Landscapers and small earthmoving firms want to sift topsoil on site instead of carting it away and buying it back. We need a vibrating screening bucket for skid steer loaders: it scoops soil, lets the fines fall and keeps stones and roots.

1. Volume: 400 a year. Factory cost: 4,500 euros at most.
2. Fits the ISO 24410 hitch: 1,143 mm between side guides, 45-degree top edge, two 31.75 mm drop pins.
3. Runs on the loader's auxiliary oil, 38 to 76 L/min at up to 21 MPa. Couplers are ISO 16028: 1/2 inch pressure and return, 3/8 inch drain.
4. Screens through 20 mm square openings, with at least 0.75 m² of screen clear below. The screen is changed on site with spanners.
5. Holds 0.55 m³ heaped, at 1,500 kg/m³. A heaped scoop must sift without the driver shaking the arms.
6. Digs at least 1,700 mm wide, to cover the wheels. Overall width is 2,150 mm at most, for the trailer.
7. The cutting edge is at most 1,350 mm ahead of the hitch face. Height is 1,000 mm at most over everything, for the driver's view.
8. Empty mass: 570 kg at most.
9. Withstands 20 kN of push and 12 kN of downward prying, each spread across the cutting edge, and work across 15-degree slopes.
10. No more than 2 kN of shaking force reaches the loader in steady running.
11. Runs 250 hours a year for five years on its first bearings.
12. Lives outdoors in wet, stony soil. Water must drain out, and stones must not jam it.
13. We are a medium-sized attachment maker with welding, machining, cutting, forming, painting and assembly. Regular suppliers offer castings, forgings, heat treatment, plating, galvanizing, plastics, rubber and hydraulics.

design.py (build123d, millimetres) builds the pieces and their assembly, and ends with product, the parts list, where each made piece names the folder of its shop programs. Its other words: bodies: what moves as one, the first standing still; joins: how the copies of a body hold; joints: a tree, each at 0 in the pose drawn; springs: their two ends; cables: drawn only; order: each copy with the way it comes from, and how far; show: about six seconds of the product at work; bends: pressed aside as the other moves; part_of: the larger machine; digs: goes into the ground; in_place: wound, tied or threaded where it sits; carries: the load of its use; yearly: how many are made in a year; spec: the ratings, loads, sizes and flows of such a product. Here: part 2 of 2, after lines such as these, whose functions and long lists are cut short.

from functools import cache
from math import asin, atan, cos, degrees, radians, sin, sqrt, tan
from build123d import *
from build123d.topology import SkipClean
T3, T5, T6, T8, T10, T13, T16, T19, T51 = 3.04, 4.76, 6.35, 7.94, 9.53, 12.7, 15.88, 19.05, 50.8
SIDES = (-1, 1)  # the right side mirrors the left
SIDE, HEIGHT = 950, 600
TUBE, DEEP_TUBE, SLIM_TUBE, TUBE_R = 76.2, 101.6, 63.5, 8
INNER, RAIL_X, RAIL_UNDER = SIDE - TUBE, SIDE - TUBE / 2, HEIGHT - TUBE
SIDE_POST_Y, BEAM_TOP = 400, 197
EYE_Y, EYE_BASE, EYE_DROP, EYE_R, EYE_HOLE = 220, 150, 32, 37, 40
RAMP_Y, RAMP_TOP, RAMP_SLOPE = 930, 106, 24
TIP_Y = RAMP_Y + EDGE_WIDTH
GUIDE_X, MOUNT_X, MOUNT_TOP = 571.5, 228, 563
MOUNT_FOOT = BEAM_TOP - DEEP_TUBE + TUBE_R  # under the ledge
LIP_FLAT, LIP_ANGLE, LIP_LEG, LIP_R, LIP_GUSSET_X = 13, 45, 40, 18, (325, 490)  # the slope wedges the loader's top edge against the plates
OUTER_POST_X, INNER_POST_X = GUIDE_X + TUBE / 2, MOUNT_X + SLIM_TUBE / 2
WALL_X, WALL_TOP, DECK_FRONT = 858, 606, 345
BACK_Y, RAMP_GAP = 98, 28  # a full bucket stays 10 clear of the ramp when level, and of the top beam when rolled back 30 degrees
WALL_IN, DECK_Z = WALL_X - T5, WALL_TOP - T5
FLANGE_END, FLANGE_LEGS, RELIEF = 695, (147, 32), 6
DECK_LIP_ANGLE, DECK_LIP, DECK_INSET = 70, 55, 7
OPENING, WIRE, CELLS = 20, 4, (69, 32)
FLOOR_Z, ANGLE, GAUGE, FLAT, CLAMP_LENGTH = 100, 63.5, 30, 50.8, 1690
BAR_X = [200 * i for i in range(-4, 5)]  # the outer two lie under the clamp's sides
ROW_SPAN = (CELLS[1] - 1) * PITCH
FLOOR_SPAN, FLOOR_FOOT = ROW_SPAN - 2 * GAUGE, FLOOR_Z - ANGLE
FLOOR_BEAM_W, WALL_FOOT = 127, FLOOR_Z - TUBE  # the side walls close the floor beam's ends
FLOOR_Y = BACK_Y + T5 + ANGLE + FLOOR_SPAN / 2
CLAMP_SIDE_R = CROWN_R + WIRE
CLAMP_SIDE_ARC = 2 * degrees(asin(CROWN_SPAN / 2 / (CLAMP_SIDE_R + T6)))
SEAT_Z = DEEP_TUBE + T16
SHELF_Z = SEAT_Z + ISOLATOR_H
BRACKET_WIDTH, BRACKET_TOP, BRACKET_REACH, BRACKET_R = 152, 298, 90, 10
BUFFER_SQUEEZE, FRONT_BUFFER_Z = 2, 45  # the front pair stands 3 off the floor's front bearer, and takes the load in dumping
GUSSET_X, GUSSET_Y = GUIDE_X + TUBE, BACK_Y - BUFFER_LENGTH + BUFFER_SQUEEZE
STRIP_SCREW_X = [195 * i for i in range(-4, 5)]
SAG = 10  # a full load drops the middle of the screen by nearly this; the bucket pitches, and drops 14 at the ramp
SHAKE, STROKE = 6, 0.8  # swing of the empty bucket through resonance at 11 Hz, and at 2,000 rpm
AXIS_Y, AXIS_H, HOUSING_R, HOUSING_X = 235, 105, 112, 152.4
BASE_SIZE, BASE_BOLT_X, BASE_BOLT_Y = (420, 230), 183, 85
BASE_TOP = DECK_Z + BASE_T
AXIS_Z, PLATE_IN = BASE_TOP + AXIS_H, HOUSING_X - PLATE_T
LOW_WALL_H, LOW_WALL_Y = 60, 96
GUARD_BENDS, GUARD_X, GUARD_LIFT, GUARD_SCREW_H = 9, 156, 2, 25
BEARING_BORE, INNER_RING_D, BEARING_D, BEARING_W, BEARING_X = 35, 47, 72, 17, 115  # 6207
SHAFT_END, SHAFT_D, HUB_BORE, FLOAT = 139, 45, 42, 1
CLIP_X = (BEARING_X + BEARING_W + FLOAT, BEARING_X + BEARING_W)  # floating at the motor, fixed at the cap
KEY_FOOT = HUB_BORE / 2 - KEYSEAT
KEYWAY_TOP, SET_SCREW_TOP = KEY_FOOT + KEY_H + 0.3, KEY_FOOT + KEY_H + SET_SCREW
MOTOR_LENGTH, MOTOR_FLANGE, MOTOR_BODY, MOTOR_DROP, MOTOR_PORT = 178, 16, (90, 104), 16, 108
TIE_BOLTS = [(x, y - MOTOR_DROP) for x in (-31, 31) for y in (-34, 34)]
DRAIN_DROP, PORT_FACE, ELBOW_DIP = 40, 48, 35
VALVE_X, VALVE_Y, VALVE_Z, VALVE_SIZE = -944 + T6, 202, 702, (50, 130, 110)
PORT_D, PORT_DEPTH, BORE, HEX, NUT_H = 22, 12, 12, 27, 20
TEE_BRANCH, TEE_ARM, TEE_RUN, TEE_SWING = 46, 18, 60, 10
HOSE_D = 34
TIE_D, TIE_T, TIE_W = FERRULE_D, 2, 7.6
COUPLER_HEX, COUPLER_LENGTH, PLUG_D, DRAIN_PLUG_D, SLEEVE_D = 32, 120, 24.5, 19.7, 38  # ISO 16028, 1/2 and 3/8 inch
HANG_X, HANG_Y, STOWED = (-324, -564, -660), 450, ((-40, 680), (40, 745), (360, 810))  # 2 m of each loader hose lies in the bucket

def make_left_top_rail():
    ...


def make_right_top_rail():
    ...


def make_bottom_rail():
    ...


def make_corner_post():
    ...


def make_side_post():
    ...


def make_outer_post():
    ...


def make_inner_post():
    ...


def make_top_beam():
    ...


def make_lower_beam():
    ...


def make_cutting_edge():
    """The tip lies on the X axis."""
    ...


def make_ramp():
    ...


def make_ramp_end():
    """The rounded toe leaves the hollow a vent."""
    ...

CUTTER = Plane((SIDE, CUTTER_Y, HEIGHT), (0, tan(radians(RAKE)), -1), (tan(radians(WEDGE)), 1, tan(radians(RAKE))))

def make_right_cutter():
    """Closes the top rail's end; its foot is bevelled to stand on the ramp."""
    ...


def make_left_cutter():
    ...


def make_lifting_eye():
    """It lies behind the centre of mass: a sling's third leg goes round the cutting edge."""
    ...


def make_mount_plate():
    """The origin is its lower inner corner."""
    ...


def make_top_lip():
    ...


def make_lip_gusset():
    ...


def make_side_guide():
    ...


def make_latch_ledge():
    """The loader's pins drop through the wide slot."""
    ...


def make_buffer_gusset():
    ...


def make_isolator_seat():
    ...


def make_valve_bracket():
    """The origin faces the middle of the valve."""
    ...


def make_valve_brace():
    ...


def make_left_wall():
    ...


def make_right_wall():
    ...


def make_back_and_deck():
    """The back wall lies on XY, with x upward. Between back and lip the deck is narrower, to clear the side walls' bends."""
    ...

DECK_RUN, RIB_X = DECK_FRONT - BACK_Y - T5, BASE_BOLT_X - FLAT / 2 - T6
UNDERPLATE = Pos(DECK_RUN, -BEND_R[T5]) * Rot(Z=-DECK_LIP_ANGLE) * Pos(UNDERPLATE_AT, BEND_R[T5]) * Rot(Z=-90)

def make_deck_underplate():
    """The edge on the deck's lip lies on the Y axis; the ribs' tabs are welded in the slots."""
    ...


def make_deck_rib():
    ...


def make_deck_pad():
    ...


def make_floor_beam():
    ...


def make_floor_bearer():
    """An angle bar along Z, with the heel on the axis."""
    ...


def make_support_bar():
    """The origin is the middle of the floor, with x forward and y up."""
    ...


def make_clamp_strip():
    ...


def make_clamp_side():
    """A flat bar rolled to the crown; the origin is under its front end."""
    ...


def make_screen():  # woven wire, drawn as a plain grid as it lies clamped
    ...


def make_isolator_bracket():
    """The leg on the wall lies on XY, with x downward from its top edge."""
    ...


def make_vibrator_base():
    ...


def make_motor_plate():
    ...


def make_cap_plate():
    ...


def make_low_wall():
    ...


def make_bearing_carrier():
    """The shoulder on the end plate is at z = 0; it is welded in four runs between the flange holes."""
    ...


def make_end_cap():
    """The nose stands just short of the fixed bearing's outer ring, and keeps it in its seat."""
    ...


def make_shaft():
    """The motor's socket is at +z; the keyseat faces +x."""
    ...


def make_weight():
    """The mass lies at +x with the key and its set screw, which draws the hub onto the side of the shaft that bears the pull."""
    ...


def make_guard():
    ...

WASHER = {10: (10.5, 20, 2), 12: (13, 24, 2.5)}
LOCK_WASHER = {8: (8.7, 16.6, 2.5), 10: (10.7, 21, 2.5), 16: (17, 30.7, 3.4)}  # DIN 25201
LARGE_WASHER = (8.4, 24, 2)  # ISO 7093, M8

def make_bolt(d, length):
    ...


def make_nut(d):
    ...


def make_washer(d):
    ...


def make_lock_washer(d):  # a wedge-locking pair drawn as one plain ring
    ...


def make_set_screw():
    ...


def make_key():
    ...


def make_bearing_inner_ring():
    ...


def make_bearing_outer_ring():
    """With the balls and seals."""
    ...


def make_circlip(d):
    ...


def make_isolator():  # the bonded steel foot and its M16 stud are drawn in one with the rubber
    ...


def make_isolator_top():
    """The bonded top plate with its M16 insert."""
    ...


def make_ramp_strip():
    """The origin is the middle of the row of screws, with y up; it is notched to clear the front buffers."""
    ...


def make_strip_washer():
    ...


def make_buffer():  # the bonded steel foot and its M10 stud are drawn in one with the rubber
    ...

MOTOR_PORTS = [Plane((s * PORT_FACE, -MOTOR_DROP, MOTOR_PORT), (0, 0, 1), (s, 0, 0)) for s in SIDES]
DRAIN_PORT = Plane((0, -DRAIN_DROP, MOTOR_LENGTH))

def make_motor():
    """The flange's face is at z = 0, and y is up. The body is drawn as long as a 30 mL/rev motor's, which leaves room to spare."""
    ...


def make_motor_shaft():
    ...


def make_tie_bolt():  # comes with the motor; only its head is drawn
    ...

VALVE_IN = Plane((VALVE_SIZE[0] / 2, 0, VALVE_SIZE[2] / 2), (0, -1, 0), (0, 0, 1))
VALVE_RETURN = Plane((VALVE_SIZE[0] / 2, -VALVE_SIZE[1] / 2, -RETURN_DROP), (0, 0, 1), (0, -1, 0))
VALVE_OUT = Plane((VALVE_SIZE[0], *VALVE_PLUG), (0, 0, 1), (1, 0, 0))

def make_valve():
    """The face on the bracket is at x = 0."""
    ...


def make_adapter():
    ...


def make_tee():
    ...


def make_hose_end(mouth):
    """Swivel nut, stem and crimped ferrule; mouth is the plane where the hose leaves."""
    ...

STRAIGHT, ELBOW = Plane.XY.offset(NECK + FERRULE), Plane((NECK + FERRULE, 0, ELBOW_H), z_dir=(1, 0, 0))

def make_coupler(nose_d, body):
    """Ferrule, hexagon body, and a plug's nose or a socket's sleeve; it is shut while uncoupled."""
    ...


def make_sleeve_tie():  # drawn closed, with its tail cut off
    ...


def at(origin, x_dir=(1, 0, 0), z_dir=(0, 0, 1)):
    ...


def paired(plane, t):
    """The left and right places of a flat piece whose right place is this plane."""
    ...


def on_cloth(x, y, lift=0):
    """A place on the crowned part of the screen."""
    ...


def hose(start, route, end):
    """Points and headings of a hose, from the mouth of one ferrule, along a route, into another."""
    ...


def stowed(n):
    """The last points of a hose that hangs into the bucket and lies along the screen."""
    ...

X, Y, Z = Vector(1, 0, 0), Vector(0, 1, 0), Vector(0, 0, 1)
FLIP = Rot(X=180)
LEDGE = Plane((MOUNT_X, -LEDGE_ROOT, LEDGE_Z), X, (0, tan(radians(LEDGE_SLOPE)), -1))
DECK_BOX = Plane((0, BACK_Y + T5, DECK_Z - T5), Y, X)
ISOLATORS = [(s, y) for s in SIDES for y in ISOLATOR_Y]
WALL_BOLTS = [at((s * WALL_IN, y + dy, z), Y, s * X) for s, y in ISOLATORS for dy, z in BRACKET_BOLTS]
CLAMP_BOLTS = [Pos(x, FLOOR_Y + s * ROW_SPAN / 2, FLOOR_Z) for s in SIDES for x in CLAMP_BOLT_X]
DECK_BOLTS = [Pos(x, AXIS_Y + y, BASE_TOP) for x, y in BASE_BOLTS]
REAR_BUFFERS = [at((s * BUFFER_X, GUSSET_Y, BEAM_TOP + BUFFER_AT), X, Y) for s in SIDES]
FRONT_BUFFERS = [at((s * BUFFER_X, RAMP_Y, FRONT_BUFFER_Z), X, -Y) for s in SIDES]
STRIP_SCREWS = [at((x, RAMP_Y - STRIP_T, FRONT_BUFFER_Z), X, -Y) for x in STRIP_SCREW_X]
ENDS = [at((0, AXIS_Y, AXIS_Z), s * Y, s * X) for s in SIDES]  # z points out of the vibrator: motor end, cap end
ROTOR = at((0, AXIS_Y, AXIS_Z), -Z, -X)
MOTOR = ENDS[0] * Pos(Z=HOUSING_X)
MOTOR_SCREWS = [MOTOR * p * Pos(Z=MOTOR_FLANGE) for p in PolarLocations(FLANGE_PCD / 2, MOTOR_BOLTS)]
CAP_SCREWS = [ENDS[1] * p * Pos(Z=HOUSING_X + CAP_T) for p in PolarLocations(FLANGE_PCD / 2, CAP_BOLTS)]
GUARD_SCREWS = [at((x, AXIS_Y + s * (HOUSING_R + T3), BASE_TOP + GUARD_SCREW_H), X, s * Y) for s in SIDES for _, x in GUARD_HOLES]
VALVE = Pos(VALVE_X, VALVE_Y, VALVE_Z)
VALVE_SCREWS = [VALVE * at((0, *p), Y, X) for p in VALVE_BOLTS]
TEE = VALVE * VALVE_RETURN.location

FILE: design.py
PORTS = [VALVE * VALVE_IN.location, VALVE * VALVE_OUT.location, MOTOR * DRAIN_PORT.location,
         *[MOTOR * p.location * Rot(Z=s * ELBOW_DIP) for s, p in zip(SIDES, MOTOR_PORTS)]]
NIPPLES = [p * Pos(Z=PORT_DEPTH) for p in PORTS]

ELBOWS = [NIPPLES[0], TEE * at((TEE_ARM, 0, TEE_BRANCH), -Y, X) * Rot(Z=TEE_SWING), NIPPLES[3], NIPPLES[4]]
STRAIGHTS = [TEE * Pos(Z=TEE_RUN), NIPPLES[1], NIPPLES[2]]
COUPLERS = [on_cloth(*p, d / 2) * at((0, 0, 0), Y, X) for p, d in zip(STOWED, (COUPLER_HEX, SLEEVE_D, COUPLER_HEX))]
ELBOW_MOUTHS, STRAIGHT_MOUTHS = [p * ELBOW.location for p in ELBOWS], [p * STRAIGHT.location for p in STRAIGHTS]
HOSES = [
    # pressure, from the loader to the valve
    hose(ELBOW_MOUTHS[0], [(-892, 84, 809), (-850, 60, 798), (-765, 45, 780), (-660, 95, 768), (-630, 200, 745), (-675, 305, 700), (-735, 340, 730), (-738, 290, 800),
                           (-675, 245, 858), (-560, 245, 876), (-445, 275, 858), (-360, 350, 750), *stowed(0)], COUPLERS[0] * FLIP),
    # valve to motor, and motor to tee
    hose(STRAIGHT_MOUTHS[1], [(-715, 240, 690), (-600, 275, 630), (-450, 332, 624)], ELBOW_MOUTHS[2]),
    hose(ELBOW_MOUTHS[1], [(-794, 113, 714), (-730, 128, 684), (-605, 142, 645), (-440, 132, 626)], ELBOW_MOUTHS[3]),
    # return, from the tee to the loader
    hose(STRAIGHT_MOUTHS[0], [(-900, -50, 666), (-865, -88, 684), (-815, -100, 718), (-745, -35, 735), (-640, 110, 705), (-560, 230, 678), (-550, 375, 660),
                              *stowed(1)], COUPLERS[1] * FLIP),
    # case drain, from the motor to the loader
    hose(STRAIGHT_MOUTHS[2], [(-495, 245, 705), (-570, 310, 725), (-635, 405, 660), *stowed(2)], COUPLERS[2] * FLIP)]
# Ties hold the sleeves: on the hoses at the valve, and on the ends of the ferrules at the motor
TIES = [*[at(p, Z - way * way.Z, way) for p, way in (HOSES[0][1], HOSES[2][1], HOSES[3][1])],
        *[p * Pos(Z=-TIE_W / 2) for p in (*ELBOW_MOUTHS[2:], STRAIGHT_MOUTHS[2])]]

if __name__ == "__main__":
    assembly = Compound(children=[
        *[at((s * RAIL_X, TUBE / 2, DEEP_TUBE / 2), -X, Y) * make_bottom_rail() for s in SIDES],  # Bottom rail
        at((-RAIL_X, TUBE / 2, HEIGHT - TUBE / 2), -X, Y) * make_left_top_rail(),  # Left top rail-1
        at((RAIL_X, TUBE / 2, HEIGHT - TUBE / 2), -X, Y) * make_right_top_rail(),  # Right top rail-1
        *[Pos(s * RAIL_X, TUBE / 2, DEEP_TUBE / 2) * make_corner_post() for s in SIDES],  # Corner post
        *[Pos(s * RAIL_X, SIDE_POST_Y, DEEP_TUBE) * make_side_post() for s in SIDES],  # Side post
        *[Pos(s * OUTER_POST_X, TUBE / 2, BEAM_TOP) * make_outer_post() for s in SIDES],  # Outer post
        *[Pos(s * INNER_POST_X, SLIM_TUBE / 2, BEAM_TOP) * make_inner_post() for s in SIDES],  # Inner post
        at((-INNER, TUBE / 2, HEIGHT - TUBE / 2), Y, X) * make_top_beam(),  # Top beam-1
        at((-INNER, TUBE / 2, BEAM_TOP - DEEP_TUBE / 2), Y, X) * make_lower_beam(),  # Lower beam-1
        Pos(Y=TIP_Y) * make_cutting_edge(),  # Cutting edge-1
        at((0, RAMP_Y, T10), Z, Y) * make_ramp(),  # Ramp-1
        *[p * make_ramp_end() for p in paired(Plane((SIDE - T6, RAMP_Y + T6, T10), Y, X), T6)],  # Ramp end
        paired(CUTTER, T8)[0] * make_left_cutter(),  # Left cutter-1
        CUTTER.location * make_right_cutter(),  # Right cutter-1
        *[p * make_lifting_eye() for p in paired(Plane((SIDE - T5 - T10, EYE_Y, RAIL_UNDER), Y, X), T10)],  # Lifting eye
        *[p * make_mount_plate() for p in paired(Plane((MOUNT_X, 0, MOUNT_FOOT), X, -Y), T8)],  # Mount plate
        *[p * make_side_guide() for p in paired(Plane((GUIDE_X + T10, 0, MOUNT_TOP), -Y, -X), T10)],  # Side guide
        *[p * make_latch_ledge() for p in paired(LEDGE, T13)],  # Latch ledge
        at((0, 0, MOUNT_TOP), -Y, Z) * make_top_lip(),  # Top lip-1
        *[at((s * x + T10 / 2, 0, MOUNT_TOP + T8), -Y, -X) * make_lip_gusset() for s in SIDES for x in LIP_GUSSET_X],  # Lip gusset
        *[p * make_buffer_gusset() for p in paired(Plane((GUSSET_X, GUSSET_Y, BEAM_TOP), X, -Y), T10)],  # Buffer gusset
        *[Pos(s * RAIL_X, y, DEEP_TUBE) * make_isolator_seat() for s, y in ISOLATORS],  # Isolator seat
        VALVE * at((-T6, 0, 0), Y, X) * make_valve_bracket(),  # Valve bracket-1
        at((VALVE_X, VALVE_Y - VALVE_SIZE[1] / 2 + T6, HEIGHT), X, -Y) * make_valve_brace(),  # Valve brace-1
        at((-WALL_X, BACK_Y, WALL_TOP), Y, X) * make_left_wall(),  # Left wall-1
        at((WALL_IN, BACK_Y, WALL_TOP), Y, X) * make_right_wall(),  # Right wall-1
        at((0, BACK_Y, FLOOR_FOOT), Z, Y) * make_back_and_deck(),  # Back and deck-1
        *[Pos(s * BASE_BOLT_X, AXIS_Y, DECK_Z - T5 - T16) * make_deck_pad() for s in SIDES],  # Deck pad
        *[p * make_deck_rib() for p in paired(DECK_BOX.offset(RIB_X), T6)],  # Deck rib
        DECK_BOX.location * UNDERPLATE * Rot(X=-90) * make_deck_underplate(),  # Deck underplate-1
        *[at((0, FLOOR_Y + s * FLOOR_SPAN / 2, FLOOR_Z), -Z, s * X) * make_floor_bearer() for s in SIDES],  # Floor bearer
        at((-WALL_IN, FLOOR_Y + (FLOOR_SPAN - FLOOR_BEAM_W) / 2, FLOOR_Z - TUBE / 2), Y, X) * make_floor_beam(),  # Floor beam-1
        *[at((x - T10 / 2, FLOOR_Y, FLOOR_Z), Y, X) * make_support_bar() for x in BAR_X],  # Support bar
        Pos(0, FLOOR_Y, FLOOR_Z) * make_screen(),  # Screen-1
        *[Pos(0, FLOOR_Y + s * ROW_SPAN / 2, FLOOR_Z + WIRE + T6 / 2) * make_clamp_strip() for s in SIDES],  # Clamp strip
        *[on_cloth(s * (CLAMP_LENGTH - FLAT) / 2, FLOOR_Y + CLAMP_SIDE_R * sin(radians(CLAMP_SIDE_ARC / 2))) * make_clamp_side() for s in SIDES],  # Clamp side
        *[p * Pos(Z=WIRE + T6) * make_bolt(10, 35) for p in CLAMP_BOLTS],  # Clamp bolt
        *[p * FLIP * Pos(Z=T6) * make_nut(10) for p in CLAMP_BOLTS],  # Clamp nut
        *[Pos(s * RAIL_X, y, SEAT_Z) * make_isolator() for s, y in ISOLATORS],  # Isolator
        *[Pos(s * RAIL_X, y, SHELF_Z) * make_isolator_top() for s, y in ISOLATORS],  # Isolator top
        *[at((s * WALL_X, y, BRACKET_TOP), -Z, s * X) * make_isolator_bracket() for s, y in ISOLATORS],  # Isolator bracket
        *[Pos(s * RAIL_X, y, SHELF_Z + T8) * make_lock_washer(16) for s, y in ISOLATORS],  # Isolator washer
        *[Pos(s * RAIL_X, y, SHELF_Z + T8 + LOCK_WASHER[16][2]) * make_bolt(16, 30) for s, y in ISOLATORS],  # Isolator bolt

        *[p * FLIP * make_bolt(12, 40) for p in WALL_BOLTS],  # Bracket bolt
        *[p * Pos(Z=T5 + T8) * make_washer(12) for p in WALL_BOLTS],  # Bracket washer
        *[p * Pos(Z=T5 + T8 + WASHER[12][2]) * make_nut(12) for p in WALL_BOLTS],  # Bracket nut
        *[p * make_buffer() for p in REAR_BUFFERS + FRONT_BUFFERS],  # Buffer
        *[p * FLIP * Pos(Z=T10) * make_washer(10) for p in REAR_BUFFERS],  # Buffer washer
        *[p * FLIP * Pos(Z=T10 + WASHER[10][2]) * make_nut(10) for p in REAR_BUFFERS],  # Buffer nut
        at((0, RAMP_Y, FRONT_BUFFER_Z), X, -Y) * make_ramp_strip(),  # Ramp strip-1
        *[p * make_strip_washer() for p in STRIP_SCREWS],  # Strip washer
        *[p * Pos(Z=LARGE_WASHER[2]) * make_bolt(8, 16) for p in STRIP_SCREWS],  # Strip screw
        Pos(0, AXIS_Y, DECK_Z) * make_vibrator_base(),  # Vibrator base-1
        ENDS[0] * Pos(Z=PLATE_IN) * make_motor_plate(),  # Motor plate-1
        ENDS[1] * Pos(Z=PLATE_IN) * make_cap_plate(),  # Cap plate-1
        *[at((0, AXIS_Y + s * LOW_WALL_Y, BASE_TOP), -s * X, s * Y) * make_low_wall() for s in SIDES],  # Low wall
        *[p * Pos(Z=PLATE_IN) * make_bearing_carrier() for p in ENDS],  # Bearing carrier
        ROTOR * make_shaft(),  # Shaft-1
        ROTOR * Pos(X=KEY_FOOT) * make_key(),  # Key-1
        ROTOR * Pos(Z=-T51 / 2) * make_weight(),  # Eccentric weight-1
        ROTOR * at((SET_SCREW_TOP, 0, 0), Y, X) * make_set_screw(),  # Set screw-1
        ENDS[1] * Pos(Z=T51 / 2) * make_circlip(HUB_BORE),  # Hub circlip-1
        *[p * Pos(Z=BEARING_X) * make_bearing_inner_ring() for p in ENDS],  # Bearing inner ring
        *[p * Pos(Z=BEARING_X) * make_bearing_outer_ring() for p in ENDS],  # Bearing outer ring

        *[p * Pos(Z=x) * make_circlip(BEARING_BORE) for p, x in zip(ENDS, CLIP_X)],  # Circlip
        ENDS[1] * Pos(Z=HOUSING_X) * FLIP * make_end_cap(),  # End cap-1
        *[p * make_lock_washer(10) for p in CAP_SCREWS + MOTOR_SCREWS],  # Flange washer
        *[p * Pos(Z=LOCK_WASHER[10][2]) * make_bolt(10, 25) for p in CAP_SCREWS],  # Cap bolt
        *[p * Pos(Z=LOCK_WASHER[10][2]) * make_bolt(10, 30) for p in MOTOR_SCREWS],  # Motor bolt
        MOTOR * make_motor(),  # Motor-1
        ROTOR * Pos(Z=HOUSING_X) * make_motor_shaft(),  # Motor shaft-1
        *[MOTOR * Pos(*p, MOTOR_LENGTH) * make_tie_bolt() for p in TIE_BOLTS],  # Motor tie bolt
        at((0, AXIS_Y - HOUSING_R - T3, BASE_TOP + GUARD_LIFT), Z, Y) * make_guard(),  # Guard-1
        *[p * make_lock_washer(8) for p in GUARD_SCREWS],  # Guard washer
        *[p * Pos(Z=LOCK_WASHER[8][2]) * make_bolt(8, 16) for p in GUARD_SCREWS],  # Guard screw
        *[p * make_lock_washer(16) for p in DECK_BOLTS],  # Deck washer
        *[p * Pos(Z=LOCK_WASHER[16][2]) * make_bolt(16, 40) for p in DECK_BOLTS],  # Deck bolt
        VALVE * make_valve(),  # Flow valve-1
        *[p * Pos(Z=VALVE_SIZE[0]) * make_bolt(8, 70) for p in VALVE_SCREWS],  # Valve bolt
        *[p * FLIP * Pos(Z=T6) * make_nut(8) for p in VALVE_SCREWS],  # Valve nut
        *[p * make_adapter() for p in PORTS],  # Port adapter
        TEE * make_tee(),  # Return tee-1
        *[p * make_hose_end(ELBOW) for p in ELBOWS],  # Hose elbow
        *[p * make_hose_end(STRAIGHT) for p in STRAIGHTS],  # Hose end
        COUPLERS[0] * make_coupler(PLUG_D, 45),  # Pressure coupler-1
        COUPLERS[1] * make_coupler(SLEEVE_D, 12),  # Return coupler-1
        COUPLERS[2] * make_coupler(DRAIN_PLUG_D, 45),  # Drain coupler-1
        *[p * make_sleeve_tie() for p in TIES],  # Sleeve tie
    ])


def copies(name, count):
    return [f"{name}-{i + 1}" for i in range(count)]


def every(counts):
    return [copy for name, count in counts.items() for copy in copies(name, count)]


def made(material, finish, *names):
    return {name: {"folder": name.lower().replace(" ", "_"), "material": material, "finish": finish} for name in names}


def bought(name, finish="zinc steel", material="mild steel S235", **more):
    return {"bought": name, "finish": finish, "material": material, **more}


def thread(male, d, pitch, plane, length):
    return {"male": male, "d": d, "pitch": pitch, "from": plane.origin, "to": plane.offset(length).origin}


def ports(*planes):
    return [thread(False, PORT_D, 1.5, plane, -PORT_DEPTH - 2) for plane in planes]


def nipples(*planes):
    return [thread(True, PORT_D, 1.5, plane, PORT_DEPTH) for plane in planes]


def welds(*seams):
    """MIG welds: each copy that is named first, to each of those after it."""
    return [[first, other, "weld"] for first, *others in seams for other in others]


def put(names, way, travel=150):
    return {"put": names, "from": way, "travel": travel}


def reach_in(names, *path):
    return {"put": names, "path": path}


def sleeved(path):
    """What lies over the deck or beyond shakes with the bucket."""
    body = lambda p: "bucket" if p.X > FLANGE_LEGS[0] - WALL_X and p.Y > BACK_Y else "frame"
    return {"d": HOSE_D, "finish": "black fabric", "through": [[body(p), p, way] for p, way in path]}


GREY, ORANGE, S235, S355 = "#34363e paint", "#f0821e paint", "mild steel S235", "structural steel S355"
MOTOR_UNIT = "hydraulic gear motor 19 mL/rev, 16 MPa, 2000 rpm, SAE A flange, 11-tooth 16/32 splined shaft"
MOUNT_UNIT, BEARING_UNIT = "rubber isolator 75 x 55, M16 stud and insert, 50 Shore A, 290 N/mm", "ball bearing 6207-2RS C4"
COUPLER_UNITS = {"Pressure coupler": "plug 1/2 inch", "Return coupler": "socket 1/2 inch", "Drain coupler": "plug 3/8 inch"}
LOOSE_ENDS = dict.fromkeys(COUPLER_UNITS, 1)
HAND = {-1: "Left", 1: "Right"}
NUMBERED = list(enumerate(SIDES, 1))
MOTOR_ENDS, MOTOR_TIES = ("Hose elbow-3", "Hose elbow-4", "Hose end-3"), copies("Sleeve tie", len(TIES))[3:]

product = {
    "name": "Skid steer vibrating screening bucket",
    "yearly": 400,
    "part_of": "skid steer loader",
    "pieces": {
        **made(S355, GREY, "Bottom rail", "Left top rail", "Right top rail", "Corner post", "Side post", "Outer post", "Inner post", "Top beam", "Lower beam",
               "Lifting eye", "Mount plate", "Side guide", "Latch ledge", "Top lip", "Lip gusset", "Buffer gusset", "Isolator seat",
               "Vibrator base", "Motor plate", "Cap plate", "Low wall", "Bearing carrier", "Clamp strip", "Clamp side"),
        **made(S235, GREY, "Ramp", "Ramp end", "Valve bracket", "Valve brace", "Isolator bracket", "Guard", "End cap", "Eccentric weight"),
        **made("wear steel 450 HB", GREY, "Cutting edge", "Left cutter", "Right cutter"),
        **made(S235, ORANGE, "Left wall", "Right wall", "Back and deck", "Deck underplate", "Deck rib"),
        **made(S355, ORANGE, "Deck pad", "Floor bearer", "Floor beam", "Support bar"),
        **made("steel C45", "blackened steel", "Shaft"),
        "Screen": bought("woven screen cloth, 20 mm openings, 4 mm spring wire", "blackened steel", "spring steel"),
        "Isolator": bought(MOUNT_UNIT, "#4a4a48 rubber", "rubber NR", threads=[thread(True, 16, 2, Plane.XY, -25)]),
        "Isolator top": bought(MOUNT_UNIT, threads=[thread(False, 16, 2, Plane.XY, -21)]),
        "Buffer": bought("rubber buffer 50 x 70, M10 stud, 70 Shore A", "black rubber", "rubber NR", threads=[thread(True, 10, 1.5, Plane.XY, -28)]),
        "Ramp strip": bought("rubber strip 1690 x 115 x 6, punched", "black rubber", "rubber NR"),
        "Strip washer": bought("large washer ISO 7093 M8"),
        "Bearing inner ring": bought(BEARING_UNIT, "steel", "bearing steel 100Cr6"),
        "Bearing outer ring": bought(BEARING_UNIT, "steel", "bearing steel 100Cr6"),
        "Circlip": bought("circlip DIN 471 35 x 1.5", "blackened steel", "spring steel", flexible=True),
        "Hub circlip": bought("circlip DIN 471 42 x 1.75", "blackened steel", "spring steel", flexible=True),
        "Sleeve tie": bought("cable tie 7.6 x 200", "black plastic", "PA6"),
        "Key": bought("parallel key DIN 6885 A 12 x 8 x 45", "steel", "steel C45"),
        "Motor": bought(MOTOR_UNIT, "aluminium", "aluminium 6061-T6", threads=ports(*MOTOR_PORTS, DRAIN_PORT)),
        "Motor shaft": bought(MOTOR_UNIT, "steel", "case-hardening steel 16MnCr5"),
        "Motor tie bolt": bought(MOTOR_UNIT, "blackened steel", "bolt steel 23MnB4"),
        "Flow valve": bought("pressure-compensated bypass flow control valve, 76 L/min in, locked at 38 L/min out, 21 MPa, relief set to 16 MPa, "
                             "run-down check valve from return to outlet", "black paint", "cast iron", threads=ports(VALVE_IN, VALVE_RETURN, VALVE_OUT)),
        "Port adapter": bought("port adapter M22 x 1.5 with O-ring, 24 degree cone", threads=nipples(Plane.XY.offset(-PORT_DEPTH), Plane.XY.offset(PORT_DEPTH))),
        "Return tee": bought("adjustable run tee M22 x 1.5 with O-ring, 24 degree cones",
                             threads=nipples(Plane.XY.offset(-PORT_DEPTH), Plane.XY.offset(TEE_RUN), Plane((TEE_ARM, 0, TEE_BRANCH), z_dir=X))),
        "Hose elbow": bought("crimped hose end 1/2 inch, 90 degrees, M22 x 1.5 swivel nut", threads=[thread(False, PORT_D, 1.5, Plane.XY, PORT_DEPTH)]),
        "Hose end": bought("crimped hose end 1/2 inch, straight, M22 x 1.5 swivel nut", threads=[thread(False, PORT_D, 1.5, Plane.XY, PORT_DEPTH)]),
        **{name: bought(f"flat-face quick coupler ISO 16028, {kind}, on a crimped hose end") for name, kind in COUPLER_UNITS.items()},
        **{name: bought(f"wedge-locking washer pair DIN 25201 M{d}, wide", material="steel C45")
           for name, d in {"Guard washer": 8, "Flange washer": 10, "Deck washer": 16, "Isolator washer": 16}.items()},
        **{name: {"bought": size} for name, size in {
            "Clamp bolt": "ISO4017 M10x35", "Clamp nut": "ISO7040 M10", "Isolator bolt": "ISO4017 M16x30",
            "Bracket bolt": "ISO4017 M12x40", "Bracket washer": "ISO7089 M12", "Bracket nut": "ISO7040 M12",
            "Buffer washer": "ISO7089 M10", "Buffer nut": "ISO7040 M10", "Set screw": "ISO4026 M10x16",
            "Cap bolt": "ISO4017 M10x25", "Motor bolt": "ISO4017 M10x30", "Guard screw": "ISO4017 M8x16", "Strip screw": "ISO4017 M8x16", "Deck bolt": "ISO4017 M16x40",
            "Valve bolt": "ISO4017 M8x70", "Valve nut": "ISO7040 M8"}.items()},
    },
    "bodies": {
        "frame": ["Bottom rail-1"],
        "bucket": [*every({
            "Left wall": 1, "Right wall": 1, "Back and deck": 1, "Deck pad": 2, "Deck rib": 2, "Deck underplate": 1,
            "Floor bearer": 2, "Floor beam": 1, "Support bar": len(BAR_X), "Screen": 1,
            "Clamp strip": 2, "Clamp side": 2, "Clamp bolt": 14, "Clamp nut": 14, "Isolator top": 4, "Isolator bracket": 4, "Isolator washer": 4,
            "Isolator bolt": 4, "Bracket bolt": 16, "Bracket washer": 16, "Bracket nut": 16, "Vibrator base": 1, "Motor plate": 1, "Cap plate": 1,
            "Low wall": 2, "Bearing carrier": 2, "Bearing outer ring": 2, "End cap": 1, "Flange washer": 6, "Cap bolt": 4, "Motor bolt": 2,
            "Motor": 1, "Motor tie bolt": 4, "Guard": 1, "Guard washer": 4, "Guard screw": 4, "Deck washer": 4, "Deck bolt": 4, **LOOSE_ENDS}),
            *copies("Port adapter", 5)[2:], *MOTOR_ENDS, *MOTOR_TIES],
        "rotor": every({"Shaft": 1, "Key": 1, "Eccentric weight": 1, "Set screw": 1, "Hub circlip": 1, "Bearing inner ring": 2, "Circlip": 2, "Motor shaft": 1}),
    },
    "joins": [
        *[join for n, s in NUMBERED for join in welds(
            (f"Bottom rail-{n}", f"Corner post-{n}", f"Side post-{n}", "Cutting edge-1", "Ramp-1", f"Isolator seat-{2 * n - 1}", f"Isolator seat-{2 * n}"),
            (f"{HAND[s]} top rail-1", f"Corner post-{n}", f"Side post-{n}", f"{HAND[s]} cutter-1", f"Lifting eye-{n}", "Top beam-1"),
            (f"Corner post-{n}", "Top beam-1", "Lower beam-1"),
            (f"Inner post-{n}", "Top beam-1", "Lower beam-1", f"Mount plate-{n}"),
            (f"Outer post-{n}", "Top beam-1", "Lower beam-1", f"Side guide-{n}", f"Buffer gusset-{n}"),
            ("Ramp-1", f"Ramp end-{n}", f"{HAND[s]} cutter-1"),
            ("Cutting edge-1", f"Ramp end-{n}"),
            ("Lower beam-1", f"Buffer gusset-{n}", f"Mount plate-{n}"),
            (f"Mount plate-{n}", "Top beam-1", f"Side guide-{n}", f"Latch ledge-{n}", "Top lip-1"),
            (f"Side guide-{n}", "Top beam-1", "Lower beam-1", f"Latch ledge-{n}", "Top lip-1"),
            (f"{HAND[s]} wall-1", "Back and deck-1", "Deck underplate-1", "Floor bearer-1", "Floor bearer-2", "Floor beam-1"),
            ("Back and deck-1", f"Deck pad-{n}", f"Deck rib-{n}"),
            (f"Deck rib-{n}", f"Deck pad-{n}", "Deck underplate-1"),
            (f"Clamp strip-{n}", *copies("Clamp side", 2)),
            (f"Low wall-{n}", "Vibrator base-1", "Motor plate-1", "Cap plate-1"))],
        *welds(*[(gusset, "Top beam-1", "Top lip-1") for gusset in copies("Lip gusset", 4)],
               ("Top lip-1", "Top beam-1"), ("Ramp-1", "Cutting edge-1"), ("Left top rail-1", "Valve bracket-1", "Valve brace-1"), ("Valve bracket-1", "Valve brace-1"),
               *[(bar, "Floor bearer-1", "Floor beam-1") for bar in copies("Support bar", len(BAR_X))],  # all round, with the toes ground smooth at the top
               ("Back and deck-1", "Deck underplate-1", "Floor bearer-1"), ("Floor beam-1", "Floor bearer-2"),
               ("Motor plate-1", "Vibrator base-1", "Bearing carrier-1"), ("Cap plate-1", "Vibrator base-1", "Bearing carrier-2")),
        *[[f"Bearing outer ring-{n}", f"Bearing carrier-{n}", "press"] for n, _ in NUMBERED],
        ["Set screw-1", "Eccentric weight-1", "glue"],  # threaded, with threadlocker
        *[[f"Isolator-{n}", f"Isolator seat-{n}", "glue"] for n in range(1, 5)],  # the stud is screwed in with threadlocker
        *[[buffer, "Ramp-1", "glue"] for buffer in copies("Buffer", 4)[2:]],  # likewise
        *[[screw, "Ramp-1", "glue"] for screw in copies("Strip screw", len(STRIP_SCREW_X))],  # likewise
        *[[tie, end, "tie"] for tie, end in zip(MOTOR_TIES, MOTOR_ENDS)],
        *[[coupler, "Screen-1", "rests"] for coupler in every(LOOSE_ENDS)],  # parked; at work they are plugged into the loader
    ],
    "joints": [
        # The rubber gives every way, and the bucket runs round a small orbit; only its rise and fall is a joint
        {"name": "shake", "type": "slide", "on": "frame", "moves": "bucket", "at": (0, FLOOR_Y, SHELF_Z), "axis": Z, "range": [-SAG, SHAKE]},
        {"name": "spin", "type": "hinge", "on": "bucket", "moves": "rotor", "at": (0, AXIS_Y, AXIS_Z), "axis": X},
    ],
    # The isolators also work in shear. Rolled back, the load leans on the rear buffers; tipped, on the front ones.
    "springs": [{"copy": f"Isolator-{n}", "from": ["frame", (s * RAIL_X, y, SEAT_Z)], "to": ["bucket", (s * RAIL_X, y, SHELF_Z)]}
                for n, (s, y) in enumerate(ISOLATORS, 1)],
    "bends": [[buffer, "Back and deck-1"] for buffer in copies("Buffer", 2)],
    "cables": [sleeved(path) for path in HOSES],  # bought 1/2 inch two-wire hydraulic hoses, 27.5 MPa, which carry the oil
    "order": [
        # frame weldment, in a fixture; each weldment is painted before anything is bolted to it
        put(copies("Bottom rail", 2), Z), put(["Cutting edge-1"], Y), put(copies("Ramp end", 2), Z), put(["Ramp-1"], Z),
        put(copies("Isolator seat", 4), Z), put(copies("Corner post", 2), Z), put(["Lower beam-1"], -Y), put(copies("Side post", 2), Z),
        put(every({"Outer post": 2, "Inner post": 2}), Z), put(["Left top rail-1", "Right top rail-1"], Z), put(["Top beam-1"], Z),
        put(["Left cutter-1", "Right cutter-1"], Y), put(copies("Lifting eye", 2), -Z, 80), put(copies("Buffer gusset", 2), -Y),
        put(copies("Mount plate", 2), -Y), put(copies("Side guide", 2), -Y), put(copies("Latch ledge", 2), -Y), put(["Top lip-1"], Z),
        put(copies("Lip gusset", 4), Z), put(["Valve bracket-1"], Z), put(["Valve brace-1"], Z),
        # rubber mounts
        put(copies("Isolator", 4) + copies("Isolator top", 4), Z, 60), put(copies("Buffer", 2), Y), put(copies("Buffer", 4)[2:], -Y),
        put(copies("Buffer washer", 2), -Y, 40), put(copies("Buffer nut", 2), -Y, 40),
        put(["Ramp strip-1"], -Y), put(copies("Strip washer", len(STRIP_SCREW_X)), -Y, 40), put(copies("Strip screw", len(STRIP_SCREW_X)), -Y, 40),
        {"group": "inner bucket", "steps": [
            put(["Back and deck-1"], Z), put(copies("Deck pad", 2), -Z), put(copies("Deck rib", 2), -Z),
            put(["Deck underplate-1"], Y.rotate(Axis.X, -DECK_LIP_ANGLE)),
            put(["Floor bearer-1"], Y), put(copies("Support bar", len(BAR_X)), Y), put(["Floor beam-1"], Y), put(["Floor bearer-2"], Y),
            put(["Left wall-1"], -X, 200), put(["Right wall-1"], X, 200), reach_in(["Screen-1"], 20 * Z, 1000 * Y),
            {"group": "clamp frame", "steps": [put(copies("Clamp strip", 2), Z), put(copies("Clamp side", 2), Z)]}, reach_in(["@clamp frame"], 20 * Z, 1000 * Y),
            put(copies("Clamp bolt", 14), Z, 50), put(copies("Clamp nut", 14), -Z, 50)]},
        put(["@inner bucket"], Z, 800),  # it hangs on a hoist until its brackets are on
        *[step for n, s in NUMBERED for step in (
            put(copies("Isolator bracket", 2 * n)[-2:], s * X), put(copies("Bracket bolt", 8 * n)[-8:], -s * X, 50),
            put(copies("Bracket washer", 8 * n)[-8:], s * X), put(copies("Bracket nut", 8 * n)[-8:], s * X),
            *[reach_in(copies(name, 2 * n)[-2:], 40 * Z, 150 * s * X) for name in ("Isolator washer", "Isolator bolt")])],
        {"group": "vibrator", "steps": [
            put(["Motor plate-1", "Cap plate-1"], Z), put(["Bearing carrier-1"], X, 40), put(["Bearing carrier-2"], -X, 40),
            put(["Vibrator base-1"], -Z), put(["Low wall-1"], -Y), put(["Low wall-2"], Y),
            # the set screw is run in beforehand, and tightened when the shaft is in and the weight is turned up
            {"group": "weight", "steps": [put(["Eccentric weight-1"], Z), put(["Set screw-1"], -Z, 90)]},
            put(["@weight"], Z, 250),  # it stands on a spacer until the shaft is through it
            {"group": "keyed shaft", "steps": [put(["Shaft-1"], Z), put(["Key-1"], -Z, 20)]}, put(["@keyed shaft"], -X, 320), put(["Hub circlip-1"], X, 150),
            *[step for n, s in NUMBERED for step in (
                put([f"Bearing inner ring-{n}", f"Bearing outer ring-{n}"], s * X, 60), put([f"Circlip-{n}"], s * X, 40))],
            put(["End cap-1"], X, 60), put(copies("Flange washer", 4), X, 20), put(copies("Cap bolt", 4), X, 40)]},
        put(["@vibrator"], Z), put(copies("Deck washer", 4), Z, 20), put(copies("Deck bolt", 4), Z, 60),
        put(["Motor-1", "Motor shaft-1", *copies("Motor tie bolt", 4)], -X, 80),
        *[reach_in([copy], -30 * X, 60 * s * Y) for n, s in NUMBERED for copy in (f"Flange washer-{4 + n}", f"Motor bolt-{n}")],
        put(["Guard-1"], Z, 250),
        *[put(copies(name, 2 * n)[-2:], s * Y, 30) for n, s in NUMBERED for name in ("Guard washer", "Guard screw")],
        # hydraulics
        put(["Flow valve-1"], X), put(copies("Valve bolt", 2), X, 80), put(copies("Valve nut", 2), -X, 30), put(["Return tee-1"], -Y, 30),

        *[put([f"{name}-{n}"], Plane(p).z_dir, 30) for name, places in (("Port adapter", PORTS), ("Hose elbow", ELBOWS), ("Hose end", STRAIGHTS))
          for n, p in enumerate(places, 1)],
        put(every(LOOSE_ENDS), Z, 800), {"put": copies("Sleeve tie", len(TIES)), "in_place": "tied"},
    ],
    "show": [{"move": {"spin": 180 * n, "shake": swing * (-1) ** n}, "seconds": seconds, "steady": True}
             for n, (swing, seconds) in enumerate([(SHAKE, 0.25)] * 9 + [(STROKE, 0.125)] * 12 + [(SHAKE, 0.25)] * 8 + [(0, 0.25)], 1)],
    "carries": [{"on": ["Screen-1"], "newtons": 9500}],
    "digs": ["Cutting edge-1"],
    "spec": {
        "size": [1913, 1262, 839], "grams": 505000,
        "loads": [{"on": "Cutting edge-1", "newtons": 20000, "way": (0, -1, 0)},  # the loader's push
                  {"on": "Cutting edge-1", "newtons": 12000, "way": (0, 0, -1)},  # prying
                  {"on": "Shaft-1", "newtons": 9100, "way": (0, 0, -1)},  # the weight at 2,000 rpm; its pull turns with it
                  {"joint": "spin", "newton_metres": 44}],  # the motor at 16 MPa
    },
}
